Hand-over note: regional police purchasing office, special entry units

They want a throwable tracked reconnaissance robot. Today an officer looks round the door first. They want to throw a scout through a window or over a wall and drive it by radio from cover.

It goes to open tender with fixed prices, and samples are drop-tested before award. Volume is about 300 a year. Factory cost should stay under 6,000 euros each, or we lose on price.

What they need:
- Mass 3 kg at most, so that one person can throw it.
- Fits a vehicle locker 340 mm long, 320 wide and 135 high, with the aerials taken off.
- Survives a 4 m fall onto concrete in any attitude, then drives off unaided however it has landed.
- Drives at 0.8 m/s, climbs a 30 degree slope and gets over an 80 mm kerb.
- Sends a thermal picture, a daylight picture and sound. It needs its own light for dark rooms, invisible to the people inside.
- Runs 2 hours on a charge, at a mean draw of 20 W.
- Charges from the vehicles' 24 V supply.
- Works outdoors in the wet, sealed to IP67, from -40 to 55 °C.
- Stops by itself within 1 second if the radio link is lost.
- The force's own workshop must be able to change a damaged wheel or track with hand tools. Their contract pays for spares, not for returns to the factory.

Processes and suppliers are ours to choose.

**Design reasoning**

**1. The fall sets the loads**

At 3 kg, a 4 m fall brings 3 × 9.81 × 4 = 118 J. Landing flat shares it among four wheels; landing on an end or a side leaves it to two. If the force rises steadily over 22 mm, an end landing gives 2 × 118 J / (2 × 22 mm) = 5.4 kN per wheel at the floor. I estimate 4.5 kN at the axle, and 5.5 kN at -40 °C, where the wheels are stiffer. Flat, with an estimated 3.6 kN a wheel, everything inside sees 14.4 kN / 29.4 N = 490 g, and about 600 g at -40 °C.

**2. Wheels and tracks land first**

A padded shell round a small vehicle would add mass and still leave the tracks exposed. Instead, four wheels, 112 mm across their drums, stand proud of the hull. With the tracks on, the robot is about 303 long, 285 wide and 120 high. The hull's floor and deck lie 27 mm inside the tracks, so a flat landing that crushes 17 mm leaves 10. The stern's rubber guards lie 25.5 mm inside, against 22 mm of crush.

Each wheel is a closed TPU skin, 1 mm thick, round two foam cores on an aluminium hub. The closed skin keeps mud out. Twelve spokes between moulded pockets make the foam yield.

**3. The bearing sits under the load**

With bearings in the hull wall, the wheel would overhang by 41 mm. A 12 mm shaft would then bend at 5.5 kN × 41 mm / 170 mm³ = 1,330 MPa. So each axle housing has a nose that reaches into the wheel, and its outer needle bearing lies within 0.2 mm of the track's middle.

The nose, 21 mm outside and 16 inside, now takes the bending. Where its foot's blend ends, 5.5 kN × 18.7 mm / 605 mm³ = 170 MPa nominal. I estimate local peaks of 400 MPa, against 503 MPa yield for 7075. Thrust washers at the nose's ends take side loads past the needles.

Two M5 and two M4 screws hold each housing, 29 mm apart in rows. An end landing pulls each M5 with 5.5 × 41 / (2 × 29) = 3.9 kN. About 10 kN of preload keep the joint shut, so the screw feels only part of that; class 12.9 has a proof load of 13.8 kN.

**4. A smooth, stretched track**

A toothed track needs no tension to drive, but it needs teeth that clear mud, and usually a tensioner that must survive the fall. I choose smooth drums and a stretch-fit EPDM track over two woven belts. It is 710.3 mm round inside, on a way of 717.9. An estimated 90 N in each span passes 180 N × 0.304 × 56 mm = 3.1 N m at a wet friction of 0.2. A guide ridge runs in each drum's groove. The ribs, 3 mm high, stand 20 mm apart: at half that pitch they would grip better, but weigh 72 × 0.7 = 50 g more. Between two ribs a wheel lands up to 0.9 mm lower, which the gaps left by the crush allow.

The 30 degree slope needs 30.3 N × 0.5 × 56 mm / 2 = 0.42 N m a side at the estimated mass.

| Link in a track drive | Torque at the wheel |
|---|---|
| Gear motor, rated / peak | 1.0 / 1.6 N m |
| Tolerance ring in the gear | slips at 2.5 N m |
| Track on drum, wet | 3.1 N m |

The 25:45 spur stage turns the ring's 2.5 N m into 1.39 at the gear head, which bears 1.5 briefly. A landing that jerks the track therefore slips the ring and spares the head, if no ring holds beyond 2.7 N m; each must be measured.

**5. Getting off its back**

A symmetrical vehicle that drives either way up needs no righting drive. But its aerials would be underneath, and its 60 mm track radius would still meet an 80 mm kerb above the axle. A powered tail serves both: it rights the robot and props the stern. It reaches 173 mm from its shaft and lies flush in a deck channel.

On its back, the robot tips over its stern wheels: 29.4 N × 92 / 160 × 173 mm = 2.9 N m at the tail. The motor gives 4.5 there. A disc-spring clutch slips at 4.8 to 5.2 N m, so a blow on the tail can't break the gear head: 5.2 / 1.65 is 3.15 N m, of its 3.4. When the motor itself drives the clutch to slip, mesh loss makes that about 3.35; it bears 3.8 briefly. A ball bearing beyond the pinion supports the motor's shaft. The angle sensor reads the tail shaft itself, so a slip doesn't lose the position.

**6. A dry hull, open from above**

The hull is milled from 7075 with walls of 1.2 to 1.5 mm between its ribs. Die casting is out on two counts: at 300 a year the tool weighs on the cost aim, and common casting alloys yield well below the 400 MPa at the housings' noses. Bow, stern and deck close it on silicone gaskets, 1.5 mm high in grooves 1.2 deep. Lip seals close the axles and tail shaft.

The thermal camera looks forward through a germanium window. The daylight camera looks aft between two pairs of infrared lamps, so both ends see. The lamps have 940 nm, as those of 850 show a faint red glow to anyone who looks straight at them.

The battery lies low in a foam cradle: 14.4 V × 3.4 Ah = 49 Wh. The control board sits above it. With 12 W staying inside and 1.2 W/K shed, the hull runs 10 K above the air.

**7. What is bought**

Gear motors, cameras, radio, battery pack, needle and ball bearings, seals, woven belts, whips, plugs and screws are bought. At this volume none repays its own development.

**8. Leads**

No cable crosses a moving joint. Inside the hull, leads rise above motors and board and plug in from above. The deck's lead has a loop, so the deck can lie beside the open hull.

**Making**

- Hull, housings, deck, bow, stern, tail: milled; inside corners keep a cutter's radius, 6.5 mm in the deep room.
- Wheel shafts: 16MnCr5, turned, case-hardened and ground, as the needles run on them.
- Hubs: turned, with broached flats.
- Gears: hobbed; the drive gears in aluminium, the others in steel.
- Wheel skins: injection moulded in TPU at a 1 mm wall, in pieces that are bonded.
- Foam cores: moulded, with pockets drafted 1.5 degrees.
- Tracks and guards: pressed in rubber moulds; the track's core sets the belts' length.
- Battery lid and camera brackets: laser-cut sheet; the lid is bent at 2 mm inside radius.

**Assembly and service**

1. Build each axle on the bench and screw it to the hull, M5 at 9 N m and M4 at 4.5.
2. Clamp the drive motors; fit radio, cradle, battery, lid and board.
3. Build bow and stern apart, with the tail's clutch already set; screw them on with 8 and 10 screws.
4. Plug in the leads, close the deck with 14 screws and test for leaks.
5. Fit each wheel with one M5 screw, reached through its cap.
6. Lay each track in one groove and wind it into the other by turning the wheel. Service reverses steps 6 and 5 without opening the hull.
7. Screw in the whips and zero the tail.

**Check against the brief**

- Mass 3 kg: missed. I estimate 3.09 kg before leads; the axles, hubs and battery lid are sized for the fall. The excess also adds about 3% to the fall's energy worked out above. At least 90 g, the leads' weight and what taller wheel faces add must come off. I estimate that magnesium, harder to keep from corroding, takes a third or 120 g off the 370 g of bow, stern and deck. That leaves only 30 g, and I expect 20 g of leads and 40 g for faces 8 mm taller. So another 30 g must be found, plus what the thickened housings and hull add, and all of these must be weighed.
- Locker: met, 303 × 285 × 120 mm with the whips off, of 340 × 320 × 135; the taller faces make it 301 wide.
- 4 m fall: to be tested. At -40 °C the outer needle bearing has 13.4 / 5.5 = 2.4 static safety, where 3 is usual, so it needs one of 16.5 kN. The idler pilot's root and the hull's rim may locally reach yield and must be thickened. Cameras and radio have no rating for 600 g yet; their makers must confirm it. On its side, an idler's screw head lies 12 mm under the cap's crown, and I expect 13 mm of crush. The screw would strike the concrete, so the wheel's face must rise until it covers the head by more than its crush. A tighter dome meets the concrete with less of its face at first, so I expect that one to crush about 15 mm. A corner landing meets one wheel first; I count on it turning the robot onto the others, which must be worked out.
- Drives off however it lands: missed on its side. The wheel faces' 240 mm crown radius exceeds the 142 mm half width, so it can rest there; I expect that in about one throw in 25. The faces must also be domed to a radius under the half width, for which the locker leaves 17 mm a side, and the screw holes closed to the same curve by soft plugs that pull out for service, as the robot can balance on the holes' rims; to be tested. From its back the tail has the torque, 3.0 N m needed at 3.09 kg.
- Speed: met, 160 rpm on a 56 mm radius is 0.94 m/s, against 0.8.
- Slope: met on torque; grip to be tested, with the ribs 20 mm apart. With all tolerances against it at -40 °C, the track may slip at 1.3 N m, below the motor's peak.
- Kerb: to be tested. Pulling the bow up its face takes a friction of about 0.6; if the tracks slip, the ribs must stand closer.
- Pictures and sound: met in equipment; the radio's range isn't shown, and the buyer must name the distance.
- Invisible light: met, with lamps of 940 nm. The camera sees less by them than by 850 nm, so its range in the dark has to be tested.
- 2 hours: met at room temperature, 49 Wh / 20 W = 2.4 h; at -40 °C to be tested. There 82% of the charge must remain, which is rare; otherwise the pack needs heating.
- 24 V charging: met, but only with the cells between 0 and 40 °C. Whether that suits parked vehicles is open; the buyer must say.
- IP67 and -40 to 55 °C: to be tested, but by estimate missed in full sun at 55 °C. I estimate 72 °C in the cells, which bear 85. Full sun on the black top could add 0.8 × 1,000 W/m² × 0.028 m² / 1.2 W/K = 19 K and bring them to 91 °C, so it needs a paler finish and a new heat sum.
- Link loss: after 0.5 s a watchdog brakes the wheels and holds them by the motors' Hall sensors; to be tested. If it only cut the drives, 0.42 N m a side could roll the robot down the 30 degree slope. To stop there from 0.94 m/s within another 0.4 s takes 3.09 kg × (0.94 / 0.4 + 4.9) m/s² × 56 mm / 2 = 0.63 N m a side, of the 1.0 rated. The tracks must then grip the ground at (0.94 / 0.4 + 4.9) / 8.5 = 0.85, where holding alone needs 0.58. On a wet slope they may grip less and stop it too late, so the test must include one. The watchdog must also act sooner: at 0.2 s the grip needed falls to 0.73.
- Workshop repair: one screw a wheel and no tensioner; to be tested with users.
- Cost: not costed. Milling without casting tools, bought drives and cameras, and common wheel parts serve it. Quotes must show it under 6,000 euros before a price is fixed.

**To do next**

The model that follows doesn't yet have the new wheel faces with their plugs, the magnesium, the stronger bearings, the thickened housings and hull, the paler finish or the faster watchdog.

1. Settle the wheel faces, bearings, thickened parts, finish and weight; all hold up its release.
2. Prove the watchdog on the slope; this holds it up too.
3. Test how far the daylight camera sees in the dark before samples are built; the release must wait for this as well.

design.py (build123d, millimetres) builds the pieces and their assembly, and ends with product, the parts list, where each made piece names the folder of its shop programs. Its other words: bodies: what moves as one, the first standing still; joins: how the copies of a body hold; joints: a tree, each at 0 in the pose drawn; stops: copies that meet at the end of a range; couples: gears, screws, belts and cables; rolls: how it runs on the floor; cables: drawn only; order: each copy with the way it comes from, and how far; show: about six seconds of the product at work; along: threaded on before the wire is fixed; yearly: how many are made in a year; spec: the ratings, loads, sizes and flows of such a product; drives: what moves each axis; tolerances: datums, sizes and fits that matter, by piece. Part 1 of 4:

FILE: design.py
"""Throwable tracked reconnaissance robot: two tracks, a righting tail, a thermal camera at the bow and a daylight camera at the stern.

x runs along the axles to the robot's left, y toward the stern. Hull, deck, bow and stern have their origin in the middle of the hull, at axle height.
Axle pieces have their axis along z, pointing outboard: housings and shafts count from the hull's side, wheel pieces from the middle of the track.
"""
import math

from build123d import *


# ---------------------------------------------------------------- sizes: running gear
AXLE_Z = 60
WHEELBASE = 183
AXLE_Y = WHEELBASE / 2
TRACK_X = 105  # middle of each track
TRACK_W = 50
WHEEL_R, DRUM_R = 55.3, 56
BELT_SPAN, BELT_BORE_R, BELT_R = 181.4, 55.3, 57  # the track is drawn at its free size, so it lies in the drums by what it is stretched
CARCASS_W, CARCASS_T, CARCASS_AT = 16, 0.5, 12.5  # a woven belt on each side of the guide
RIB_COUNT = 36  # one at every second buttress of the guide
RIB_FOOT, RIB_TOP_W, RIB_BEVEL = 5.6, 3.6, 6
GUIDE_R, GUIDE_WEB, GUIDE_FOOT, GUIDE_TIP, BUTTRESS_L = 51, 2.6, 7.4, 5.6, 4
DRUM_HALF = 24
GROOVE_R, GROOVE_MOUTH, GROOVE_FLOOR = 51.2, 8.3, 6
SKIN, ROOT_R = 1, 0.6  # the wheel's wall
DRUM_BORE_R = DRUM_R - SKIN
SPIGOT_R, SPIGOT_L = DRUM_BORE_R - 0.05, 3  # dome and dish enter the drum
DISH_Z, VALLEY_Z = -26.6, -17.5
NOSE_R = 10.5  # the axle housings reach into the wheels
BELL_R, BELL_T, BELL_WEB, BELL_DRAFT = 22, 0.8, (4, 1.2), 0.6  # the hub's bell round the nose; its web at the boss and at the rim
BRIM_R, BRIM_Z, BRIM_T, HUB_R, HUB_L = 26.5, -22.5, 1, 10.5, 11  # the bell's brim, and the hub's boss
SPOKES, SPOKE_W, SPOKE_SPAN, SPOKE_ROOT, CORE_DEEP = 12, 4.4, (29, 46), 4.2, (13.4, 26.4)  # between the pockets of the inner and the outer core
WEB_POCKETS = (9, 7.6, 17.6)  # in the outer core, over the hub's web: count, diameter, radius
BOND, HUB_WASHER = 0.05, (15, 2)  # the glue line round the hub; the countersunk washer: diameter, thickness
DOME_CROWN, DOME_SPHERE, DOME_SHOULDER = 35, 240, 49.5
CAP_R, CAP_SEAT, CAP_HOLE_D = 31, 31, 15.4
LEDGE_R, CAP_RINGS = CAP_R - 1.6, (16, 23)
FRONT_CAP_RISE = 2.5  # the caps of the driven wheels stand proud

# ---------------------------------------------------------------- sizes: hull and deck
HALF_W, HALF_H = 64, 33
JOINT_Y = 82  # bow and stern meet the hull here
END_W = HALF_W - 0.5  # half width of bow and stern, which go in between the axle housings
WALL, THIN_WALL = 1.5, 1.2
DECK_Y, SEAT_Z = 72, 27
ROOM_X, ROOM_Y, ROOM_R = 54.5, 62, 6.5
FLOOR_Z, WELL_Y = -HALF_H + WALL, 48  # the battery lies in a well between the two sills
SILL_Z = 24.5  # half height of the openings between hull, bow and stern
GUSSET = 7  # in the corners of these openings, behind the threads of the long housing screws
CORNER_R, DEEP_R = 3.2, 4.2
GROOVE_W, GROOVE_DEEP, GASKET_W, GASKET_T = 2.3, 1.2, 1.5, 1.5
DECK_SEAL = (ROOM_X + 2, ROOM_Y + 2, ROOM_R + 2)  # centre lines: half sizes and corner radius
END_X = 56.5
END_SEAL = (END_X + 1.9, SILL_Z + 2.1, 7.5)
BOSS_X, CORNER_X, BOLT_Z = 22, 60, 30
BLOCK_BOLTS = (-31, -9.5)  # two screws above and two below hold the stern at the tail's gears
END_BOLTS = {e: [(x, z) for x in (-CORNER_X, *right, BOSS_X, CORNER_X) for z in (-BOLT_Z, BOLT_Z)] for e, right in ((-1, [-BOSS_X]), (1, BLOCK_BOLTS))}
END_DOWELS = [(s * 56.3, -s * BOLT_Z) for s in (-1, 1)]
DOWEL_D, DOWEL_L, DOWEL_TIGHT, DOWEL_FREE = 2.5, 6, 2.48, 2.55
DECK_BOLT_X, DECK_BOLT_Y = 60.4, 68
DECK_BOLTS = [(s * DECK_BOLT_X, k * DECK_BOLT_Y / 2) for s in (-1, 1) for k in range(-2, 3)] + [(s * BOSS_X, e * DECK_BOLT_Y) for s in (-1, 1) for e in (-1, 1)]
BAYS = [(-54, -26), (-18, 18), (26, 54)]  # lightening pockets between the screw bosses
END_BAYS = {-1: BAYS, 1: [(BAYS[0][0], BLOCK_BOLTS[0] - 3), (BLOCK_BOLTS[0] + 3, BLOCK_BOLTS[1] - 3), (BLOCK_BOLTS[1] + 3, BAYS[1][1]), BAYS[2]]}
BAY_Z = SILL_Z + THIN_WALL
RIM_Z, SIDE_RIB = SEAT_Z - 3.8, (43.5, 51.5)  # the sides are pocketed under the rim, between ribs that carry the axle housings
CHANNEL_X0, CHANNEL_X1, CHANNEL_Z = -4.5, 17.5, 28.5
PANEL_X, PANEL_Y, PANEL_Z, PANEL_T, PANEL_SEAM = 57, 62, 32.5, 1, -50
BUTTON_AT, SOCKET_AT = (28.5, 49), (45.5, 49)
FITTING_D, FITTING_FLAT, FITTING_NUT = 10, 4.4, 12  # M10 x 0.75 with a flat, which the D-hole keeps from turning; a socket wrench 18.5 across fits each nut
FITTING_Z, FITTING_DEEP = PANEL_Z + 0.4, 16  # each head squeezes a sealing washer of 0.5
SADDLE_X, SADDLE_W, SADDLE_Y, SADDLE_TOP = 26, 6, -49, 19.5
WINDOW_Y = ROOM_Y - 0.5
CLAMP_BOLT_Z, CLAMP_SEAT_Y = 16.3, -68.5
POST_X, POST_Y = 49.5, 28
POSTS = [(s * POST_X, e * POST_Y) for s in (-1, 1) for e in (-1, 1)]
RADIO_BOLT_X, RADIO_BOLT_Y = 27, 56
VENT_AT = (38, 12)

# ---------------------------------------------------------------- sizes: track drives
MODULE, PINION_TEETH, GEAR_TEETH, BACKLASH = 0.8, 25, 45, 0.06
DRIVE_CENTRES = round(MODULE * (PINION_TEETH + GEAR_TEETH) / 2, 2)
MOTOR_Y = DRIVE_CENTRES - AXLE_Y
MOTOR_D, MOTOR_L, MOTOR_PCD, MOTOR_PILOT, MOTOR_SHAFT, MOTOR_FLAT = 25, 60, 19, 12, 6, 2.5
PLATE_T, PILOT_D, PILOT_L = 2.5, 28, 3
CASE_T, CASE_FLOOR, CASE_FLANGE_D, CASE_FLANGE_T = 13, 11, 60, 1.2
CASE_HALF, CASE_CHEEK = 25, 28  # half width of the case, and of its cheeks round the long screws
CASE_TOE, CASE_HEEL = (10, 42.5), 48.3  # where the case's two ears begin and end; they are only as high as the screws' seats, clear of the wheel's rim
NOSE_BOLTS, EAR_BOLTS = ([(s * v, u) for s in (-1, 1)] for v, u in ((22, 15), (14.5, 44)))
NOSE_BOLT_D, EAR_BOLT_D, NOSE_COUNTERBORE = 5, 4, 9.5
CASE_BOLTS = [(NOSE_BOLTS, NOSE_BOLT_D, 8.8), (EAR_BOLTS, EAR_BOLT_D, 7.1)]  # places, thread, and its depth in the hull
PLATE_BOLTS = [(s * 20.8, -16.8) for s in (-1, 1)]
CASE_DOWELS = [(s * 19.5, DRIVE_CENTRES) for s in (-1, 1)]
NOSE_BOLT_SEAT, CASE_BOLT_SEAT, IDLER_FLOOR = 10.5, 6, CASE_T - 1.3
NOSE_END, NOSE_FOOT, NOSE_BLEND = 49.5, (29.5, 4.8), 6  # radius and height of the cone at the foot of each nose, and the radius that blends it
PLAY, FLAT_PLAY, END_PLAY = 0.04, 0.1, 0.15  # come off a shaft that slides or runs, off its flats, and off each of its thrust faces
SHAFT_D, SEAT_D, FLATS_AF = 10, 9, 7  # the tail sits on a seat whose flats pass the seal's lip untouched
AXLE_D, HUB_SEAT_D, HUB_AF = 12, 11, 9  # and so do the hubs
CONE, CONE_MOUTH = math.radians(30), SHAFT_D / 2 + 0.2  # leads from a seat to the shaft's full size
CONE_L = round((SHAFT_D - SEAT_D) / 2 / math.tan(CONE), 2)
BEARING_D, BEARING_PRESS, BEARING_W = 16, 0.025, 10  # drawn cup needle bearings HK 1210 and HN 1210, in an R6 bore
SEAL_W, THRUST_BORE, THRUST_D, THRUST_T = 3, 13, 21, 1
COLLAR_R, COLLAR_T, COLLAR_ROOT = 10, 1.5, 0.5  # the collar overlaps the housing's face by 92 mm2: 2 kN of outward pull press the washer with 22 MPa
MOUTHS = {"drive": CASE_FLOOR + 0.5, "idler": IDLER_FLOOR}  # where each bore begins
INNER_AT, OUTER_AT = {"drive": MOUTHS["drive"] + 0.3, "idler": MOUTHS["idler"] + SEAL_W + 0.3}, NOSE_END - SEAL_W - 0.3 - BEARING_W  # an idler has a seal at each end
GEAR_W, GEAR_TO = 5, MOUTHS["drive"] - THRUST_T - END_PLAY - COLLAR_T
GEAR_FROM, GEAR_BORE = GEAR_TO - GEAR_W, AXLE_D + 1  # the bore takes a tolerance ring
PINION_W, PINION_BORE = GEAR_W + 0.6, (MOTOR_SHAFT + 0.05, MOTOR_FLAT + 0.025)  # room for retaining compound
WHEEL_AT = TRACK_X - HALF_W
HUB_AT = NOSE_END + THRUST_T + END_PLAY
HUB_FROM, HUB_TO, SHAFT_END = HUB_AT - WHEEL_AT, HUB_AT - WHEEL_AT + HUB_L, HUB_AT + HUB_L - 0.5

# ---------------------------------------------------------------- sizes: bow
BOW_Y = -101
BOW_FLOOR_Y, BOW_LAND_Y = BOW_Y + WALL, BOW_Y + 6
PORT_Z, PORT_D, BEZEL_W, BEZEL_D, BEZEL_T = 5, 35, 41, 43.5, 6.5
BEZEL_BOLT, BEZEL_RING = 16.8, (43, 0.7)  # the raised ring round the port: diameter, height
THERMAL_WINDOW_D, THERMAL_WINDOW_AT, THERMAL_WINDOW_T = 39, 2.4, 2
THERMAL_BOLT_X, THERMAL_PITCH, THERMAL_LENS_D = 21, 21, 20
BRACKET_T = 1.5
WHIP_X, WHIP_Y, WHIP_TOP = 48, -108.5, 202
FOOT_X0, FOOT_X1, FOOT_X2, FOOT_DEEP = 27, 40, 56, 15
FOOT_Z0, FOOT_STEP, FOOT_Z1, EAR_T = -26, -18, -12, 1.5
FOOT_BOLTS = [(30.3, -15), (36, -15)]
COAX_Z, COAX_SPIGOT = -20, 7
HOLDER_D, HOLDER_L = 14.5, 39.5
SMA_D, SMA_PITCH, SMA_BELOW, SMA_ABOVE, SMA_NUT = 6.35, 0.706, 6.4, 8.5, (8, 3, 12)  # SMA, 1/4-36 UNS; the plug's nut: diameter, from, to
MIC_Z, HOOD_BOLT_X, HOOD_Z = -20.5, 8, -23.5

# ---------------------------------------------------------------- sizes: stern and tail
STERN_Y, FLANGE_Y, POD_Z, POD_R = 122, 99, 27, 10
BLOCK_X, BLOCK_Z, BLOCK_BEVEL = -42, 27.5, 4.5
FIN_COUNT, FIN_PITCH, FIN_GAP, FIN_DEEP = 7, 5.5, 3, 1
GAP_X0, GAP_X1, GAP_Y = 1.5, CHANNEL_X1, 97
GAP_BEVEL, CORNER_BEVEL, JOINT_BEVEL = 1, 2.5, 0.8
STERN_STEP_Y, LAMP_SEAT_Y, STERN_FLOOR_Y, STERN_BAND_Z, STERN_ROOM_Z = 111, 115, 120, 20.5, 25.4
LENS_X, LAMP_X, LAMP_Z = 34, 53.5, 6
LAMP_PANE, LAMP_RECESS, LAMP_BEVEL = (10, 23), 1.1, 0.7
LAMP_BOLT = (50.5, 14.5)
CAMERA_W, CAMERA_BOLT_Z, CAMERA_PITCH, CAMERA_LENS_D = 19, 15, 14.5, 14
GUARD_X, GUARD_Y, GUARD_Z0, GUARD_Z1, GUARD_BEVEL = 43, 126, 13.5, 26, (6.5, 2.5)
TAIL_Y, TAIL_Z = 105, 11
TAIL_ANGLE, TAIL_SWING = 45, 205  # up from the deck; from 197 on the tail bears on the floor and lifts the stern
TAIL_L, TAIL_RISE, TAIL_HUB_R, TAIL_ROOT_T, TAIL_TIP_T = 173, 22, 7.5, 4.2, 2.5
TAIL_X0, TAIL_X1, BLADE_W = 3, 16, 19
BLADE_TAPER = (33, 66)
SLOT_W, SLOT_L, SLOT_PITCH, SLOT_END = 10, 27.5, 38, 7
# tail drive
TAIL_PINION_TEETH, TAIL_TEETH, TAIL_GEAR_W = 20, 33, 6
TAIL_CENTRES = MODULE * (TAIL_PINION_TEETH + TAIL_TEETH) / 2
TAIL_MESH = 12  # the motor lies this many degrees below straight ahead
TAIL_MOTOR_Y = TAIL_Y - TAIL_CENTRES * math.cos(math.radians(TAIL_MESH))
TAIL_MOTOR_Z = TAIL_Z - TAIL_CENTRES * math.sin(math.radians(TAIL_MESH))
TAIL_MOTOR_X, TAIL_MOTOR_D, TAIL_MOTOR_L, TAIL_MOTOR_PCD, TAIL_MOTOR_PILOT = -21, 22, 74, 17, 10
MOUNT_X0, MOUNT_X1, MOUNT_Y, MOUNT_EAR = -23.5, -15.5, GAP_Y - WALL, 7
STEADY_X, STEADY_BOLT = 21, 15.3
MOUNT_BOLT_Z, MOUNT_DOWEL_Z = (21.9, -15), -20
BUSH_D, BUSH_PROUD, BUSH_FLANGE_X, BUSH_END_X, JOURNAL_D = 12, 1.4, -5, 22.7, 6.8
TAIL_SEAL_D, TAIL_SEAL_W, TAIL_BOSS_X, SEAL_WAY_D = 16, 4, -10.5, 19
CLUTCH_D, CLUTCH_X, LINING_T, PRESSURE_T, CLUTCH_AF = 24, -26.5, 0.5, 2, 8.6
SPRING_T, SPRING_H, SPRING_FREE, SPRING_PAIRS = 1.1, 1.35, 1.55, 3
TAIL_GEAR_X = CLUTCH_X - LINING_T - TAIL_GEAR_W
PRESSURE_X = TAIL_GEAR_X - LINING_T - PRESSURE_T
STACK_X = PRESSURE_X - SPRING_PAIRS * (SPRING_H + SPRING_T)
STACK_GUIDE_X = PRESSURE_X - SPRING_PAIRS * (SPRING_FREE + SPRING_T) - 0.45  # the shaft guides the free stack from end to end, and the collar behind it
NUT_X, NUT_H, SPRING_COLLAR_D = STACK_X - PRESSURE_T, 4, 15
BALL_BORE, BALL_D, BALL_W, BALL_PRESS = 6, 13, 5, 0.012  # bearing 686, beyond the pinion and beyond the clutch
PINION_BALL_X, PLUG_BALL_X = TAIL_GEAR_X - 1 - BALL_W, -55.5
BRACKET_X, BRACKET_V, BRACKET_PIN = PINION_BALL_X - 1, -14, 5.5  # the pinion's bracket: outer face, and screw and dowels under the motor's axis
TAIL_SHAFT_X, TAIL_HOLLOW = PLUG_BALL_X - 0.2, (4.2, 46)
MAGNET_D, MAGNET_H, MAGNET_SEAT = 4, 2.5, 0.8  # magnetised across its diameter, it stands well out of the steel shaft
PLUG_D, PLUG_L, PLUG_FLOOR, PLUG_GROOVE, SENSOR_D, SENSOR_T = 28.5, 7, 2, 3.5, 10, 3
PLUG_HEAD_D, PLUG_LEAD = 30, 1  # under the head's recess a cone of this length leads the O-ring in, all round
PLUG_BOLTS = [(s * 5.5, -18.5) for s in (-1, 1)]

# ---------------------------------------------------------------- sizes: battery and boards
BATTERY = (75, 68, 19.2)  # four 18650 cells
PAD_T, PAD_SQUEEZED, PAD_W, CRADLE_FLOOR = 2, 1.4, 11, 4.4
LID_Z = FLOOR_Z + CRADLE_FLOOR + BATTERY[2] + PAD_SQUEEZED
LID_T, LID_W, LID_HALF, LID_FLANGE, LID_EAR = 2, 101, 37.5, 14, (53, 29.5)  # the flanges pass the vent on the way in
BOARD_T, CONTROL_T, BOARD_RISE, BOARD_STUD = 1.6, 2, 4, 6
BOARD_Z = LID_Z + LID_T + BOARD_RISE
BOARD_W, BOARD_L = 107, 64
MIDDLE_POSTS, CLINCH_D = [(s * 16.5, e * 26.5) for s in (-1, 1) for e in (-1, 1)], 4.2
RADIO_T, RADIO_SOCKET_Y = 10, RADIO_BOLT_Y - 0.5
RADIO_SOCKETS = {"right whip": (-20.5, 3, 2.5), "control": (-12.5, 9, 5), "thermal": (-3, 7.5, 5), "daylight": (5.5, 6, 5), "microphone": (13, 4.5, 5), "left whip": (20.5, 3, 2.5)}  # x, width, mated height
LAMP_BOARD_X, LAMP_BOARD_Z, LAMP_NOTCH = (-8.5, 2.6), (-10.5, 18.5), -4.1
PLUGS = {"VH": (3.96, 3.9, 8.5, 16.5), "XH": (2.5, 4.9, 5.8, 9.8), "PH": (2, 3.9, 4.5, 8), "Nano-Fit": (2.5, 3.4, 3.5, 15.6)}  # JST and Molex: pitch, end walls, depth, mated height
PLUG_LATCH = (5.2, 4.6)  # Nano-Fit: width, and reach from the pins
SOCKETS = {"battery": ("VH", 4, 0, -25.5), "left drive": ("Nano-Fit", 8, 33, -27), "right drive": ("Nano-Fit", 8, -33, -27), "deck": ("XH", 4, 28, 27), "tail motor": ("XH", 2, 7, 27),
           "tail sensor": ("PH", 3, -27, 27.5), "radio": ("PH", 4, -6.5, 27.5), "left lamp": ("PH", 2, 41, 27.5), "right lamp": ("PH", 2, -41, 27.5)}

# ISO metric threads: pitch, clearance hole, cap head's diameter, hexagon key
THREADS = {2: (0.4, 2.2, 3.8, 1.5), 2.5: (0.45, 2.7, 4.5, 2), 3: (0.5, 3.4, 5.5, 2.5), 4: (0.7, 4.5, 7, 3), 5: (0.8, 5.5, 8.5, 4)}
FORE, AFT, LEFT, RIGHT, ABOVE, BELOW = (0, -1, 0), (0, 1, 0), (1, 0, 0), (-1, 0, 0), (0, 0, 1), (0, 0, -1)
CUT = Mode.SUBTRACT
UP = (Align.CENTER, Align.CENTER, Align.MIN)
DOWN = (Align.CENTER, Align.CENTER, Align.MAX)


# ---------------------------------------------------------------- sketch helpers
def level(z):
    """A plane with x and y on it, facing up."""
    return Plane.XY.offset(z)


def across(y):
    """A plane with x and z on it, facing the bow."""
    return Plane.XZ.offset(-y)


def along(x):
    """A plane with y and z on it, facing left."""
    return Plane.YZ.offset(x)


def outline(corners):
    """A face through corners (u, v), or (u, v, radius) where a corner is rounded."""
    points, spans = [Vector(*c[:2]) for c in corners], []
    for k, (corner, p) in enumerate(zip(corners, points)):
        if len(corner) == 2:
            spans.append([p])
            continue
        a, b = (points[k - 1] - p).normalized(), (points[(k + 1) % len(points)] - p).normalized()
        half = math.acos(a.dot(b)) / 2
        leg = corner[2] / math.tan(half)
        spans.append([p + a * leg, p + (a + b).normalized() * (corner[2] / math.sin(half) - corner[2]), p + b * leg])
    edges = []
    for span, following in zip(spans, spans[1:] + spans[:1]):
        if len(span) == 3:
            edges.append(Edge.make_three_point_arc(*span))
        if (following[0] - span[-1]).length > 1e-6:
            edges.append(Edge.make_line(span[-1], following[0]))
    face = Face(Wire(edges))
    return face if face.normal_at().Z > 0 else -face


def beside(corners, by):
    """The corners of a line that runs so far to the right of another."""
    points = [Vector(*c[:2]) for c in corners]
    ways = [(b - a).normalized() for a, b in zip(points, points[1:])]
    moved = []
    for corner, p, a, b in zip(corners, points, ways[:1] + ways, ways + ways[-1:]):
        p += Vector((a + b).Y, -(a + b).X) * by / (1 + a.dot(b))
        moved.append((p.X, p.Y, *(r + math.copysign(by, a.cross(b).Z) for r in corner[2:])))
    return moved


def both_sides(half):
    """The corners of one side, followed by their mirror image."""
    return half + [(-c[0], *c[1:]) for c in reversed(half)]


def patch(u0, u1, v0, v1, r=0):
    """A rectangle between limits."""
    return outline([(u, v, r) if r else (u, v) for u, v in ((u0, v0), (u1, v0), (u1, v1), (u0, v1))])


def band(seal, width):
    """A closed strip along a seal's centre line."""
    u, v, r = seal
    outer, inner = (patch(-u - w, u + w, -v - w, v + w, r + w).outer_wire() for w in (width / 2, -width / 2))
    return Face(outer, [inner])


def flatted(d, *flats):
    """A round with flats at these signed distances along u."""
    with BuildSketch() as shape:
        Circle(d / 2)
        for u in flats:
            with Locations((u + math.copysign(d / 2, u), 0)):
                Rectangle(d, d, mode=CUT)
    return shape.face()


def gear_outline(teeth):
    """Involute teeth of 20 degrees; the first lies on u."""
    pitch = MODULE * teeth / 2
    base, tip, root = pitch * math.cos(math.radians(20)), pitch + MODULE, pitch - 1.25 * MODULE
    involute = lambda r: math.sqrt((r / base) ** 2 - 1) - math.acos(base / r)
    half = lambda r: (math.pi * MODULE / 2 - BACKLASH) / (2 * pitch) + involute(pitch) - involute(max(r, base))
    at = lambda r, a: Vector(r * math.cos(a), r * math.sin(a))
    foot, edges = root + 0.35 * MODULE, []
    flank, toe = (foot, pitch - 0.2 * MODULE, tip), half(foot) + 0.22 * MODULE / root
    for k in range(teeth):
        a, b = (2 * math.pi * n / teeth for n in (k, k + 1))
        edges += [Edge.make_line(at(root, a - toe), at(foot, a - half(foot))),
                  Edge.make_three_point_arc(*(at(r, a - half(r)) for r in flank)),
                  Edge.make_line(at(tip, a - half(tip)), at(tip, a + half(tip))),
                  Edge.make_three_point_arc(*(at(r, a + half(r)) for r in reversed(flank))),
                  Edge.make_line(at(foot, a + half(foot)), at(root, a + toe)),
                  Edge.make_line(at(root, a + toe), at(root, b - toe))]
    return Face(Wire(edges))


def turned(profile):
    """The solid of a profile of (radius, z) about z."""
    return Solid.revolve(Plane.XZ * outline(profile), 360, Axis.Z)


def tapped(d, depth, pitch=None, flat=False):
    """Cutter for a blind tapped hole, with the drill's run-out and point; a flat drill spares the wall behind it."""
    pitch = pitch or THREADS[d][0]
    core, drilled = (d - pitch) / 2, depth + 1.6 * pitch
    return turned([(0, 0), (d / 2, 0), (d / 2, -depth), (core, -depth), (core, -drilled), (0, -drilled - (0 if flat else 0.36 * core))])


def drilled(d, depth):
    """Cutter for a blind hole with the drill's point."""
    return turned([(0, 0), (d / 2, 0), (d / 2, -depth), (0, -depth - 0.18 * d)])


def sunk(d, depth):
    """Cutter for the hole of an ISO 10642 countersunk screw."""
    head, hole = 1.12 * d, THREADS[d][1] / 2
    return turned([(0, 0), (head, 0), (hole, hole - head), (hole, -depth), (0, -depth)])


def seat(d, depth, lead=0.3):
    """Cutter for a flat-bottomed seat with a lead-in."""
    return turned([(0, 0), (d / 2 + lead, 0), (d / 2, -lead), (d / 2, -depth), (0, -depth)])


def coned(depth):
    """Cutter for the mouth of a hole with flats; it leads the flats in, and seats on the shaft's cone."""
    return turned([(0, 0), (CONE_MOUTH, 0), (CONE_MOUTH - depth * math.tan(CONE), -depth), (0, -depth)])


def bevel(x, y, size):
    """A square on its corner, which takes a bevel off an upright edge."""
    return outline([(x + size, y), (x, y + size), (x - size, y), (x, y - size)])


def facing(point, way):
    """A place whose z points that way."""
    return Plane(point, z_dir=way).location


def bolt_circle(pcd, x=0, y=0):
    return [(x + pcd / 2 * math.cos(math.radians(a)), y + pcd / 2 * math.sin(math.radians(a))) for a in (45, 135, 225, 315)]


# ---------------------------------------------------------------- hull and deck
def make_hull():
    r, ends = ROOM_R, (-1, 1)
    rib0, rib1 = SADDLE_X - SADDLE_W / 2, SADDLE_X + SADDLE_W / 2
    saddle = [(rib0, -ROOM_Y, r), (rib0, SADDLE_Y, 3), (rib1, SADDLE_Y, 3), (rib1, -ROOM_Y, r), (ROOM_X, -ROOM_Y, r)]
    posts = [c for y in (-POST_Y, POST_Y) for c in ((ROOM_X, y - 4, r), (POST_X - 4.5, y - 4, 3), (POST_X - 4.5, y + 4, 3), (ROOM_X, y + 4, r))]
    lobe = [(BOSS_X + 4, SILL_Z, CORNER_R), (BOSS_X + 4, SILL_Z - 4.5, 1), (BOSS_X - 4, SILL_Z - 4.5, 1), (BOSS_X - 4, SILL_Z, CORNER_R)]
    jamb = lambda top: [(x, z, CORNER_R) for x, z in ((ROOM_X - GUSSET, -SILL_Z), (ROOM_X, GUSSET - SILL_Z), (ROOM_X, SILL_Z - GUSSET), (ROOM_X + SILL_Z - GUSSET - top, top))]
    step, lip = WELL_Y + WALL, JOINT_Y - 2.3
    radio = [(RADIO_BOLT_X - 3, step, CORNER_R), (RADIO_BOLT_X - 3, RADIO_BOLT_Y + 3, 2.9), (RADIO_BOLT_X + 3, RADIO_BOLT_Y + 3, 2.9), (RADIO_BOLT_X + 3, step, CORNER_R)]
    with BuildPart() as hull:
        Box(2 * HALF_W, 2 * JOINT_Y, 2 * HALF_H)
        # seat of the deck, with the groove for its gasket
        with BuildSketch(level(SEAT_Z)):
            Rectangle(2 * HALF_W, 2 * DECK_Y)
        extrude(amount=HALF_H, mode=CUT)
        with BuildSketch(level(SEAT_Z)):
            add(band(DECK_SEAL, GROOVE_W))
        extrude(amount=-GROOVE_DEEP, mode=CUT)
        # the room, which leaves two motor saddles, and the battery's well with four bosses
        for z, half in ((SADDLE_TOP, [(ROOM_X, -ROOM_Y, r), (ROOM_X, ROOM_Y, r)]), (-SILL_Z, saddle + [(ROOM_X, ROOM_Y, r)]), (FLOOR_Z, [(ROOM_X, -WELL_Y, r)] + posts + [(ROOM_X, WELL_Y, r)])):
            with BuildSketch(level(z)):
                add(outline(both_sides(half)))
            extrude(amount=2 * HALF_H, mode=CUT)
        for e in ends:
            # opening and gasket groove of each end
            with BuildSketch(across(e * JOINT_Y)):
                add(outline(both_sides(jamb(SILL_Z))))
            extrude(amount=e * (JOINT_Y - DECK_Y), mode=CUT)
            with BuildSketch(across(e * JOINT_Y)):
                add(outline(both_sides(jamb(SILL_Z) + lobe)))
            extrude(amount=e * (JOINT_Y - WINDOW_Y), mode=CUT)
            with BuildSketch(across(e * WINDOW_Y)):
                top = SADDLE_TOP + 0.4
                add([patch(x0, x1, -SILL_Z, top, CORNER_R) for x0, x1 in ([(-HALF_W, -rib1), (-rib0, rib0), (rib1, HALF_W)] if e < 0 else [(-HALF_W, HALF_W)])])
                add(outline(both_sides(jamb(top))), mode=Mode.INTERSECT)
            extrude(amount=e * ROOM_R, mode=CUT)
            with BuildSketch(across(e * JOINT_Y)):
                add(band(END_SEAL, GROOVE_W))
            extrude(amount=e * GROOVE_DEEP, mode=CUT)
            with Locations([facing((x, e * JOINT_Y, z), (0, e, 0)) for x, z in END_BOLTS[e]]):
                Cylinder(1.25, JOINT_Y - DECK_Y, align=DOWN, mode=CUT)
            with Locations([facing((x, e * JOINT_Y, z), (0, e, 0)) for x, z in END_DOWELS]):
                add(drilled(DOWEL_TIGHT, 4.5), mode=CUT)
            # pockets between the screw bosses, and the hollow under the sill
            with BuildSketch(level(BAY_Z)):
                add([patch(x0, x1, e * (DECK_Y + 2), e * lip, 2.7) for x0, x1 in END_BAYS[e]])
            extrude(amount=HALF_H, mode=CUT)
            with BuildSketch(level(-BAY_Z)):
                bays = [c for x0, x1 in END_BAYS[e] for c in ((x0, DECK_Y, 2), (x0, lip, CORNER_R), (x1, lip, CORNER_R), (x1, DECK_Y, 2))]
                add(outline([(x, e * y, *rest) for x, y, *rest in both_sides([(HALF_W, DECK_Y), (HALF_W, step)] + radio[::-1] * (e > 0)) + bays]))
            extrude(amount=-HALF_H, mode=CUT)
        with BuildSketch(level(CHANNEL_Z)):
            add(patch(CHANNEL_X0, CHANNEL_X1, DECK_Y, JOINT_Y))
        extrude(amount=HALF_H, mode=CUT)
        for s in (-1, 1):
            # recessed side, and the seats of the axle housings
            with BuildSketch(along(s * HALF_W)):
                add(patch(-SIDE_RIB[0], SIDE_RIB[0], -2 * HALF_H, RIM_Z, DEEP_R))
                for e, land in ((-1, PILOT_D / 2 + 3.6), (1, PILOT_D / 2 + 1.8)):
                    add([patch(e * SIDE_RIB[1], e * DECK_Y, z0, z1, 2.7) for z0, z1 in ((land, RIM_Z), (-HALF_H, -land))])
            extrude(amount=-s * (HALF_W - ROOM_X - THIN_WALL), mode=CUT)
            with Locations(facing((s * HALF_W, MOTOR_Y, 0), (s, 0, 0))):
                add(seat(PILOT_D + 4.2, 1.15), mode=CUT)
                Cylinder(PILOT_D / 2, PILOT_L + 0.5, align=DOWN, mode=CUT)
                Cylinder(MOTOR_D / 2 + 0.025, HALF_W - 14, align=DOWN, mode=CUT)
            with Locations(facing((s * HALF_W, -MOTOR_Y, 0), (s, 0, 0))):
                add(seat(PILOT_D, HALF_W - ROOM_X - THIN_WALL), mode=CUT)
            for bolts, d, depth in CASE_BOLTS:
                with Locations([facing((s * HALF_W, e * (AXLE_Y - u), v), (s, 0, 0)) for v, u in bolts for e in ends]):
                    add(tapped(d, depth, flat=True), mode=CUT)
            with Locations([facing((s * SADDLE_X, -WINDOW_Y, z), (0, -1, 0)) for z in (-CLAMP_BOLT_Z, CLAMP_BOLT_Z)]):
                add(tapped(2.5, 6), mode=CUT)
        with Locations(facing((-ROOM_X, *VENT_AT), (-1, 0, 0))):
            Cylinder(3.1, 2 * WALL, align=UP, mode=CUT)
        # threads for deck, battery lid and radio
        with Locations([(x, y, SEAT_Z) for x, y in DECK_BOLTS if abs(x) == BOSS_X]):
            add(tapped(2.5, 4.8), mode=CUT)
        with Locations([(x, y, SEAT_Z) for x, y in DECK_BOLTS if abs(x) > BOSS_X]):
            Cylinder(1.25, SEAT_Z - RIM_Z + 1, align=DOWN, mode=CUT)
        with Locations([(x, y, -SILL_Z) for x, y in POSTS + [(s * RADIO_BOLT_X, RADIO_BOLT_Y) for s in (-1, 1)]]):
            add(tapped(2.5, 6), mode=CUT)
    return hull.part


def make_deck():
    half_l = DECK_Y - 0.2
    with BuildPart() as deck:
        with BuildSketch(level(SEAT_Z)):
            Rectangle(2 * HALF_W, 2 * half_l)
        extrude(amount=HALF_H - SEAT_Z)
        # the channel that the tail lies in, with bevelled lips
        with BuildSketch(across(-DECK_Y)):
            add(outline([(CHANNEL_X0, CHANNEL_Z), (CHANNEL_X1, CHANNEL_Z), (CHANNEL_X1, HALF_H - 1.5), (CHANNEL_X1 + 1.5, HALF_H), (CHANNEL_X0 - 1.5, HALF_H), (CHANNEL_X0, HALF_H - 1.5)]))
        extrude(amount=-2 * DECK_Y, mode=CUT)
        # shallow panel inside the rim, with a step across its left half, and the pockets along both ends
        with BuildSketch(level(PANEL_Z)):
            add(outline([(-PANEL_X, -PANEL_Y, ROOM_R), (CHANNEL_X1, -PANEL_Y), (CHANNEL_X1, PANEL_SEAM), (PANEL_X, PANEL_SEAM, ROOM_R), (PANEL_X, PANEL_Y, ROOM_R), (-PANEL_X, PANEL_Y, ROOM_R)]))
        extrude(amount=1, mode=CUT)
        with BuildSketch(level(SEAT_Z + WALL)):
            add([patch(x0, x1, e * 64.4, e * 70, 2.7) for x0, x1 in (BAYS[0], (BAYS[1][0], CHANNEL_X0 - 4), BAYS[2]) for e in (-1, 1)])
        extrude(amount=HALF_H, mode=CUT)
        # hollow underside
        with BuildSketch(level(SEAT_Z)):
            add([patch(x0, x1, -ROOM_Y - 0.5, ROOM_Y + 0.5, ROOM_R + 0.5) for x0, x1 in ((-ROOM_X - 0.5, CHANNEL_X0 - 1.6), (CHANNEL_X1 + 1.6, ROOM_X + 0.5))])
            add([patch(s * 58, s * 63, k * DECK_BOLT_Y / 2 + 3.5, (k + 1) * DECK_BOLT_Y / 2 - 3.5, 2.2) for s in (-1, 1) for k in range(-2, 2)])
        extrude(amount=PANEL_Z - PANEL_T - SEAT_Z, mode=CUT)
        with Locations([(x, y, HALF_H) for x, y in DECK_BOLTS]):
            add(sunk(2.5, HALF_H), mode=CUT)
        with BuildSketch(level(SEAT_Z)):
            with Locations(BUTTON_AT, SOCKET_AT):
                add(flatted(FITTING_D + 0.2, FITTING_FLAT + 0.1))
        extrude(amount=HALF_H, mode=CUT)
    return deck.part


def make_gasket(seal):
    """Twelve nibs hold it in its groove while the cover goes on."""
    u, v, _ = seal
    with BuildPart() as gasket:
        with BuildSketch():
            add(band(seal, GASKET_W))
            with Locations([at for s in (-1, 1) for k in (-0.65, 0, 0.65) for at in ((s * u, k * v), (k * u, s * v))]):
                Circle(GROOVE_W / 2 + 0.1)
        extrude(amount=GASKET_T)
    return gasket.part


def make_deck_gasket():
    return make_gasket(DECK_SEAL)


def make_end_gasket():
    return make_gasket(END_SEAL)


def make_tail_pad():
    with BuildPart() as pad:
        with BuildSketch():
            RectangleRounded(15, 5, 1)
        extrude(amount=2)
    return pad.part


# ---------------------------------------------------------------- bow
def make_bow_housing():
    front, r = (0, -1, 0), CORNER_R
    lands = [(20, SILL_Z, r), (20, PORT_Z + 6, r), (25, PORT_Z, 2.5), (20, PORT_Z - 6, r), (20, -12, r), (39, -12, 2), (39, -17.8, 2), (11, -17.8, r), (11, -SILL_Z, r), (END_X, -SILL_Z, 5.5), (END_X, SILL_Z, 5.5)]
    with BuildPart() as bow:
        with BuildSketch(across(-JOINT_Y)):
            Rectangle(2 * END_W, 2 * HALF_H)
        extrude(amount=-JOINT_Y - BOW_Y)
        with BuildSketch():
            add([bevel(s * END_W, -JOINT_Y, JOINT_BEVEL) for s in (-1, 1)])
        extrude(amount=HALF_H, both=True, mode=CUT)
        # the room, with lands for the screws of bezel, feet and hood
        with BuildSketch(across(-JOINT_Y)):
            RectangleRounded(2 * END_X, 2 * SILL_Z, 5.5)
        extrude(amount=-JOINT_Y - BOW_LAND_Y, mode=CUT)
        with BuildSketch(across(BOW_LAND_Y)):
            add(patch(-13.8, 13.8, -16, SILL_Z, r))
            for s in (-1, 1):
                add(outline([(s * u, v, c) for u, v, c in lands]))
        extrude(amount=BOW_LAND_Y - BOW_FLOOR_Y, mode=CUT)
        # notches along the face's edges, and pockets between the screw bosses
        with BuildSketch(across(BOW_Y)):
            add([patch(x0, x1, e * 27.5, e * 2 * HALF_H, r) for x0, x1 in BAYS for e in (-1, 1)])
        extrude(amount=-3, mode=CUT)
        for e in (-1, 1):
            with BuildSketch(level(e * BAY_Z)):
                add([patch(x0, x1, BOW_Y + 3 + WALL, -JOINT_Y - WALL, r) for x0, x1 in BAYS])
            extrude(amount=e * HALF_H, mode=CUT)
        for s in (-1, 1):
            with BuildSketch(along(s * END_W)):
                add(patch(BOW_FLOOR_Y, -JOINT_Y - 2.5, -27, 27, r))
            extrude(amount=-s * (END_W - END_X - THIN_WALL), mode=CUT)
        with Locations([facing((x, BOW_Y, z), front) for x, z in END_BOLTS[-1]]):
            CounterBoreHole(1.35, 2.4, 1.2, depth=2 * HALF_H)
        with Locations([facing((x, -JOINT_Y, z), (0, 1, 0)) for x, z in END_DOWELS]):
            add(drilled(DOWEL_FREE, 4), mode=CUT)
        # ways for the lens, the microphone and the two coaxial leads
        with Locations(facing((0, BOW_Y, PORT_Z), front)):
            Cylinder(THERMAL_LENS_D / 2 + 1, 10, align=DOWN, mode=CUT)
        with Locations(facing((0, BOW_LAND_Y, MIC_Z), (0, 1, 0))):
            CounterBoreHole(1.1, 3.1, BOW_LAND_Y - BOW_FLOOR_Y, depth=10)
        with Locations([facing((s * WHIP_X, BOW_Y, COAX_Z), front) for s in (-1, 1)]):
            CounterBoreHole(COAX_SPIGOT / 2, COAX_SPIGOT / 2 + 1.4, 0.75, depth=3)
        bolts = [(s * BEZEL_BOLT, PORT_Z + e * BEZEL_BOLT) for s in (-1, 1) for e in (-1, 1)] + [(s * x, z) for s in (-1, 1) for x, z in FOOT_BOLTS + [(HOOD_BOLT_X, HOOD_Z)]]
        with Locations([facing((x, BOW_Y, z), front) for x, z in bolts]):
            add(tapped(2, 4.15), mode=CUT)
        with Locations([facing((s * THERMAL_BOLT_X, BOW_LAND_Y, PORT_Z), (0, 1, 0)) for s in (-1, 1)]):
            add(tapped(2, 4.15), mode=CUT)
    return bow.part


def make_thermal_bezel():
    with BuildPart() as bezel:
        with BuildSketch() as shape:
            RectangleRounded(BEZEL_W, BEZEL_W, 3)
            Circle(BEZEL_D / 2)
            fillet([v for v in shape.vertices() if abs(math.hypot(v.X, v.Y) - BEZEL_D / 2) < 0.01], 6)
        extrude(amount=BEZEL_T)
        with Locations((0, 0, BEZEL_T)):
            Cylinder(BEZEL_RING[0] / 2, BEZEL_RING[1], align=UP)
            with GridLocations(2 * BEZEL_BOLT, 2 * BEZEL_BOLT, 2, 2):
                CounterBoreHole(1.1, 2.1, 2)
            with Locations((0, 0, BEZEL_RING[1])):
                add(seat(PORT_D, 2 * BEZEL_T, lead=1), mode=CUT)
        # room for the window between its gasket and O-ring
        Cylinder(THERMAL_WINDOW_D / 2 + 0.5, THERMAL_WINDOW_AT + THERMAL_WINDOW_T + 0.4, align=UP, mode=CUT)
    return bezel.part


def make_window_gasket():
    with BuildPart() as gasket:
        with BuildSketch():
            Circle(THERMAL_WINDOW_D / 2 + 0.2)
            Circle(PORT_D / 2 + 0.2, mode=CUT)
        extrude(amount=0.5)
    return gasket.part


def make_bracket(corners, lens_d, pitch, bolts):
    """A plate that a camera is screwed to, round its lens"""
    with BuildPart() as bracket:
        with BuildSketch():
            add(outline(corners))
            Circle(lens_d / 2 + 0.3, mode=CUT)
            with Locations((pitch / 2, pitch / 2), (-pitch / 2, -pitch / 2), *bolts):
                Circle(1.1, mode=CUT)
        extrude(amount=BRACKET_T)
    return bracket.part


def make_thermal_bracket():
    x = THERMAL_BOLT_X + 3
    return make_bracket(both_sides([(14, -13.5, 2), (x, -3, 2), (x, 3, 2), (14, 13.5, 2)]), THERMAL_LENS_D, THERMAL_PITCH, [(s * THERMAL_BOLT_X, 0) for s in (-1, 1)])


def make_camera_bracket():
    x, y = CAMERA_W / 2, CAMERA_BOLT_Z + 3
    return make_bracket(both_sides([(3, -y, 2), (x, -10, 2), (x, 10, 2), (3, y, 2)]), CAMERA_LENS_D, CAMERA_PITCH, [(0, s * CAMERA_BOLT_Z) for s in (-1, 1)])


def make_antenna_foot(side):
    """The L-shaped block that carries a whip; z points out of the bow's face."""
    x, y = side * WHIP_X, COAX_Z
    with BuildPart() as foot:
        with BuildSketch():
            add(outline([(side * u, *rest) for u, *rest in ((FOOT_X0, FOOT_Z0), (FOOT_X2, FOOT_Z0), (FOOT_X2, FOOT_Z1), (FOOT_X1, FOOT_Z1), (FOOT_X1, FOOT_STEP, 1.7), (FOOT_X0, FOOT_STEP))]))
        extrude(amount=FOOT_DEEP)
        with BuildSketch():
            add(patch(side * FOOT_X0, side * FOOT_X1, FOOT_STEP, FOOT_Z1))
        extrude(amount=EAR_T)
        with Locations([(side * u, v, EAR_T) for u, v in FOOT_BOLTS]):
            Cylinder(1.1, EAR_T, align=DOWN, mode=CUT)
        # hollow back, and the hollow spigot for the coaxial lead
        with BuildSketch():
            add(patch(side * (FOOT_X0 + WALL), side * (FOOT_X1 + WALL), FOOT_Z0 + WALL, FOOT_STEP - WALL, 2.2))
        extrude(amount=FOOT_DEEP - 2, mode=CUT)
        with Locations((x, y)):
            add(turned([(0, 0), (COAX_SPIGOT / 2 - PLAY / 2, 0), (COAX_SPIGOT / 2 - PLAY / 2, -1.7), (COAX_SPIGOT / 2 - 0.3, -2), (0, -2)]))
        with Locations((x, y, BOW_Y - WHIP_Y)):
            Cylinder(2, 12, align=DOWN, mode=CUT)
        with Locations(facing((x, FOOT_Z1, BOW_Y - WHIP_Y), (0, 1, 0))):
            add(tapped(SMA_D, 8.8, SMA_PITCH), mode=CUT)
    return foot.part


def make_left_antenna_foot():
    return make_antenna_foot(1)


def make_right_antenna_foot():
    return make_antenna_foot(-1)


# the whip's plug is potted in the holder, whose rim seats on the foot and takes knocks off the connector
HOLDER = [(4.8, 0), (HOLDER_D / 2, 0), (HOLDER_D / 2, 23, 40), (2.6, HOLDER_L), (1.65, HOLDER_L), (1.65, SMA_NUT[2]), (SMA_NUT[0] / 2 + 0.1, SMA_NUT[2]), (SMA_NUT[0] / 2 + 0.1, 2), (4.8, 2)]


def make_antenna_holder():
    with BuildPart() as holder:
        with BuildSketch(Plane.XZ):
            add(outline(HOLDER))
        revolve(axis=Axis.Z)
    return holder.part


def make_microphone_hood():
    """A half tube that is open below, so that water runs off the membrane."""
    with BuildPart() as hood:
        with BuildSketch():
            SlotCenterToCenter(2 * HOOD_BOLT_X, 5.6)
            with GridLocations(2 * HOOD_BOLT_X, 0, 2, 1):
                Circle(1.1, mode=CUT)
        extrude(amount=EAR_T)
        with BuildSketch(Plane.XZ.offset(-5.5)):
            add(outline([(-4, 0), (4, 0), (4, 5.5, 3.5), (-4, 5.5, 3.5)]))
        extrude(amount=9)
        with BuildSketch(Plane.XZ.offset(-4.3)):
            add(outline([(-2.6, 0), (2.6, 0), (2.6, 4.1, 2.2), (-2.6, 4.1, 2.2)]))
        extrude(amount=9, mode=CUT)
    return hood.part


# ---------------------------------------------------------------- stern
def plug_tab(r, room=0):
    """The lug of the sensor plug, tangent to its round"""
    lean = math.radians(12)
    return outline(both_sides([(9.5 + room, -22 - room, 3.5 + room), (r * math.cos(lean), -r * math.sin(lean))]))

def make_stern_housing():
    rear, front, r, high, band_z, land = AFT, FORE, CORNER_R, STERN_ROOM_Z, STERN_BAND_Z, LAMP_BOLT[1] - 4
    with BuildPart() as stern:
        with BuildSketch(across(JOINT_Y)):
            Rectangle(2 * END_W, 2 * HALF_H)
        extrude(amount=JOINT_Y - FLANGE_Y)
        with BuildSketch(along(-END_W)):
            add(outline([(FLANGE_Y, -POD_Z), (STERN_Y, -POD_Z, POD_R), (STERN_Y, POD_Z, POD_R), (FLANGE_Y, POD_Z)]))
        extrude(amount=2 * END_W)
        # the squarer block over the tail's gears, with fins above and below
        with BuildSketch(along(BLOCK_X)):
            y, z = STERN_Y - BLOCK_BEVEL, BLOCK_Z - BLOCK_BEVEL
            Polygon((FLANGE_Y, -BLOCK_Z), (y, -BLOCK_Z), (STERN_Y, -z), (STERN_Y, z), (y, BLOCK_Z), (FLANGE_Y, BLOCK_Z), align=None)
        extrude(amount=GAP_X0 - BLOCK_X)
        for e in (-1, 1):
            with BuildSketch(level(e * BLOCK_Z)):
                with Locations(((BLOCK_X + GAP_X0) / 2, STERN_Y)), GridLocations(FIN_PITCH, 0, FIN_COUNT, 1):
                    SlotOverall(30, FIN_GAP, rotation=90)
            extrude(amount=-e * FIN_DEEP, mode=CUT)
        # gap and channel of the tail, bevels, and pockets between the screw bosses; the lower ones are open aft
        with BuildSketch(level(-HALF_H)):
            add(patch(GAP_X0, GAP_X1, GAP_Y, STERN_Y))
            add([bevel(x, STERN_Y, GAP_BEVEL) for x in (-END_W, GAP_X0, GAP_X1)] + [bevel(END_W, STERN_Y, CORNER_BEVEL)] + [bevel(s * END_W, JOINT_Y, JOINT_BEVEL) for s in (-1, 1)])
        extrude(amount=2 * HALF_H, mode=CUT)
        with BuildSketch(level(CHANNEL_Z)):
            add(patch(CHANNEL_X0, CHANNEL_X1, JOINT_Y, FLANGE_Y))
        extrude(amount=HALF_H, mode=CUT)
        for e, y in ((1, MOUNT_Y), (-1, FLANGE_Y + r + 1)):
            with BuildSketch(level(e * (high + THIN_WALL))):
                add([patch(x0, x1, JOINT_Y + WALL, y, r) for x0, x1 in END_BAYS[1]])
            extrude(amount=e * HALF_H, mode=CUT)
        with Locations([facing((x, FLANGE_Y, z), rear) for x, z in END_BOLTS[1]]):
            Cylinder(1.35, FLANGE_Y - JOINT_Y, align=DOWN, mode=CUT)
        with Locations([facing((x, JOINT_Y, z), front) for x, z in END_DOWELS]):
            add(drilled(DOWEL_FREE, 4), mode=CUT)
        # the rooms of both pods, in four steps, which leave two bosses for the motor's mount and two for the camera
        camera_x, gap_wall, pillar, eave = LENS_X - CAMERA_W / 2 - 0.3, GAP_X0 - WALL, MOUNT_BOLT_Z[1] + 3, MOUNT_BOLT_Z[0] - 2.9
        gears = lambda low, r: [(MOUNT_X0, low, r), (MOUNT_X0, pillar, 2), (MOUNT_X1, pillar, 2), (MOUNT_X1, low, r), (gap_wall, low, r), (gap_wall, 1, r), (TAIL_BOSS_X, 1, 3), (TAIL_BOSS_X, eave, r)]
        camera = lambda z, r: [(LENS_X + 4, z, r), (LENS_X + 4, land, 2), (camera_x, land, r), (camera_x, -land, r), (LENS_X + 4, -land, 2), (LENS_X + 4, -z, r), (END_X, -z, 5.5)]
        with BuildSketch(across(JOINT_Y)):
            RectangleRounded(2 * END_X, 2 * high, 5.5)
        extrude(amount=JOINT_Y - MOUNT_Y, mode=CUT)
        with BuildSketch(across(MOUNT_Y)):
            add(outline([(LENS_X + 10, high), (camera_x, high, r), (camera_x, -13, 1), (GAP_X1 + WALL, -13, r), (GAP_X1 + WALL, -high, r), (LENS_X + 10, -high)]))
        extrude(amount=MOUNT_Y - STERN_STEP_Y, mode=CUT)
        with BuildSketch(across(MOUNT_Y)):
            add(outline([(-END_X, high, 5.5), (-END_X, -high, 5.5)] + gears(-high, r) + [(MOUNT_X0, eave, 2), (MOUNT_X0, high, r)]))
            add(outline(camera(high, r) + [(END_X, high, 5.5)]))
        extrude(amount=MOUNT_Y - LAMP_SEAT_Y, mode=CUT)
        with BuildSketch(across(LAMP_SEAT_Y)):
            add(outline([(-END_X, eave, 5.5), (-END_X, -land, DEEP_R), (4 - LAMP_BOLT[0], -land, 2), (4 - LAMP_BOLT[0], -band_z, DEEP_R)] + gears(-band_z, DEEP_R)))
            add(outline(camera(band_z, DEEP_R)[2:] + [(END_X, land, DEEP_R)]))
        extrude(amount=LAMP_SEAT_Y - STERN_FLOOR_Y, mode=CUT)
        # bores of the tail's shaft, and the recess for the sensor plug
        with Locations(facing((-END_W, TAIL_Y, TAIL_Z), RIGHT)):
            Cylinder(PLUG_HEAD_D / 2, PLUG_FLOOR, align=DOWN, mode=CUT)
            with Locations((0, 0, -PLUG_FLOOR)):
                Cone(PLUG_D / 2, PLUG_D / 2 + PLUG_LEAD * math.tan(CONE), PLUG_LEAD, align=DOWN, mode=CUT)
            Cylinder(PLUG_D / 2, END_W + MOUNT_X0, align=DOWN, mode=CUT)
            Cylinder(SEAL_WAY_D / 2, END_W + TAIL_BOSS_X, align=DOWN, mode=CUT)
            Cylinder(BUSH_D / 2, END_W + BUSH_END_X, align=DOWN, mode=CUT)
        with Locations(facing((TAIL_BOSS_X, TAIL_Y, TAIL_Z), RIGHT)):
            add(seat(TAIL_SEAL_D, BUSH_FLANGE_X - TAIL_BOSS_X, lead=0.6), mode=CUT)
        with BuildSketch(along(-END_W)):
            with Locations((TAIL_Y, TAIL_Z)):
                add(plug_tab(PLUG_HEAD_D / 2, room=0.2))
        extrude(amount=PLUG_FLOOR, mode=CUT)
        with Locations([facing((PLUG_FLOOR - END_W, TAIL_Y + u, TAIL_Z + v), RIGHT) for u, v in PLUG_BOLTS]):
            add(tapped(2, 3.55), mode=CUT)
        with BuildSketch(along(END_W)):
            add(outline([(JOINT_Y + 2.5, -25.5, r), (STERN_Y - 3.5, -25.5, 7.5), (STERN_Y - 3.5, 25.5, 7.5), (JOINT_Y + 2.5, 25.5, r)]))
        extrude(amount=END_X + THIN_WALL - END_W, mode=CUT)
        with BuildSketch(along(-END_W)):
            add(outline([(JOINT_Y + 2.5, -25.5, r), (STERN_Y - 2, -25.5, 8.5), (STERN_Y - 2, -13, r), (92.3, -13, 2), (92.3, 0, r), (JOINT_Y + 2.5, 0, r)]))
        extrude(amount=END_W - END_X - THIN_WALL, mode=CUT)
        # lamp windows, the camera's hole and the shallow panel on the block
        with BuildSketch(across(STERN_Y)):
            with GridLocations(2 * LAMP_X, 0, 2, 1):
                RectangleRounded(LAMP_PANE[0] + 0.4, LAMP_PANE[1] + 0.4, 2.7)
        extrude(amount=LAMP_RECESS, mode=CUT)
        chamfer(stern.edges(Select.LAST).group_by(Axis.Y)[-1], LAMP_BEVEL)
        with BuildSketch(across(STERN_Y)):
            add(patch(-33, -10, -10.5, 10.5, r))
        extrude(amount=0.5, mode=CUT)
        with BuildSketch(across(STERN_Y)):
            with GridLocations(2 * LAMP_X, 2 * LAMP_Z, 2, 2):
                Circle(2.75)
            with Locations((LENS_X, 0)):
                Circle(8)
        extrude(amount=4, mode=CUT)
        # threads for the motor's mount and steady, the camera and the lamp boards
        x = (MOUNT_X0 + MOUNT_X1) / 2
        with Locations([facing((x, MOUNT_Y, z), front) for z in MOUNT_BOLT_Z] + [facing((STEADY_X, MOUNT_Y, TAIL_MOTOR_Z + s * STEADY_BOLT), front) for s in (-1, 1)]):
            add(tapped(2.5, 6), mode=CUT)
        with Locations(facing((x, MOUNT_Y, MOUNT_DOWEL_Z), front)):
            add(drilled(DOWEL_TIGHT, 4.5), mode=CUT)
        with Locations([facing((LENS_X, STERN_STEP_Y, s * CAMERA_BOLT_Z), front) for s in (-1, 1)] + [facing((s * LAMP_BOLT[0], LAMP_SEAT_Y, s * LAMP_BOLT[1]), front) for s in (-1, 1)]):
            add(tapped(2, 4.15), mode=CUT)
    return stern.part


def make_camera_bezel():
    with BuildPart() as bezel:
        with BuildSketch():
            RectangleRounded(22, 21, 3)
        extrude(amount=1.6)
        chamfer(bezel.edges().group_by(Axis.Z)[-1], 0.6)
        # the spigot is bonded into the stern and holds the glass
        add(turned([(0, 0), (7.95, 0), (7.95, -2.2), (7.65, -2.5), (0, -2.5)]))
        with Locations((0, 0, 1.6)):
            add(seat(12.5, 5, lead=0.6), mode=CUT)
        with Locations((0, 0, 0.4)):
            Cylinder(7.2, 3, align=DOWN, mode=CUT)
    return bezel.part


def make_lamp_window():
    with BuildPart() as pane:
        with BuildSketch():
            RectangleRounded(*LAMP_PANE, 2.5)
        extrude(amount=1)
    return pane.part


def make_guard(side):
    """A rubber pad on the rounded corner beside the lens, bevelled at its outer end; its origin lies on the corner's centre line."""
    half, tip = (END_W - GUARD_X) / 2, GUARD_Y - STERN_Y + POD_R
    low, high = (z - POD_Z + POD_R for z in (GUARD_Z0, GUARD_Z1))
    with BuildPart() as guard:
        with BuildSketch():
            add(patch(-half, half, low, high, 2))
        extrude(amount=tip)
        chamfer(guard.edges().group_by(Axis.Z)[-1], 1.5)
        with BuildSketch(across(0)):
            add(outline([(side * (half - GUARD_BEVEL[0]), tip), (side * half, tip), (side * half, tip - GUARD_BEVEL[1])]))
        extrude(amount=POD_R, both=True, mode=CUT)
        with BuildSketch(along(-half)):
            Circle(POD_R)
            add(patch(-POD_R, 0, -POD_R, POD_R))
        extrude(amount=2 * half, mode=CUT)
    return guard.part


def make_corner_guard():
    return make_guard(-1)


def make_lower_corner_guard():
    return make_guard(1)


def make_lamp_board():
    """Its origin lies between the two lamps; the notch passes the clutch's nut"""
    (u0, u1), (v0, v1) = LAMP_BOARD_X, LAMP_BOARD_Z
    with BuildPart() as board:
        with BuildSketch():
            add(outline([(LAMP_NOTCH, v0, 3), (u1, v0, 3), (u1, v1, 3), (u0, v1, 3), (u0, LAMP_NOTCH, 3), (LAMP_NOTCH, LAMP_NOTCH, 1.2)]))
            with Locations((LAMP_BOLT[0] - LAMP_X, LAMP_BOLT[1])):
                Circle(1.1, mode=CUT)
        extrude(amount=BOARD_T)
    return board.part


# ---------------------------------------------------------------- tail and its drive
def make_tail():
    """Drawn as it lies on the deck, about its shaft."""
    under, r = TAIL_RISE - TAIL_ROOT_T, TAIL_HUB_R
    lean = math.radians(TAIL_SWING - 180 + 3)  # the neck's back meets the end of the gap 3 degrees past the swing
    back = lambda z: (r - z * math.sin(lean)) / math.cos(lean)
    with BuildPart() as tail:
        with BuildSketch(along(TAIL_X1)):
            add(outline([(back(-r), -r, r), (back(TAIL_RISE), TAIL_RISE, 5), (-TAIL_L, TAIL_RISE), (-TAIL_L, TAIL_RISE - TAIL_TIP_T), (-BLADE_TAPER[0], under), (-4.4, under, 4.2), (-4.4, 8, 4.2), (-r, 4, 6), (-r, -r, r)]))
            add(flatted(SEAT_D, -FLATS_AF / 2, FLATS_AF / 2), mode=CUT)
        extrude(amount=-BLADE_W)
        # the blade is wider than the root, on the right only
        with BuildSketch(level(-r)):
            x = TAIL_X1 - BLADE_W
            Polygon((x, -BLADE_TAPER[1]), (TAIL_X0, -BLADE_TAPER[0]), (TAIL_X0, r), (x, r), align=None)
            with Locations((TAIL_X1 - BLADE_W / 2, SLOT_END + SLOT_L / 2 + SLOT_PITCH - TAIL_L)), GridLocations(0, SLOT_PITCH, 1, 3):
                SlotOverall(SLOT_L, SLOT_W, rotation=90)
        extrude(amount=r + TAIL_RISE, mode=CUT)
        with Locations(facing(((TAIL_X0 + TAIL_X1) / 2, 0, 0), (0, 1, 0))):
            Cylinder(2, r + 1, align=UP, mode=CUT)
        with Locations(facing((TAIL_X0, 0, 0), RIGHT)):
            add(coned(3.2), mode=CUT)
    return tail.part


# the shaft's z is the robot's x; the flange is one half of the slip clutch
RUN_R, SEAT_R, TIP_R = ((d - PLAY) / 2 for d in (SHAFT_D, SEAT_D, JOURNAL_D))
THREAD_X, RELIEF_X = PLUG_BALL_X + BALL_W + 1, STACK_GUIDE_X - 1.5
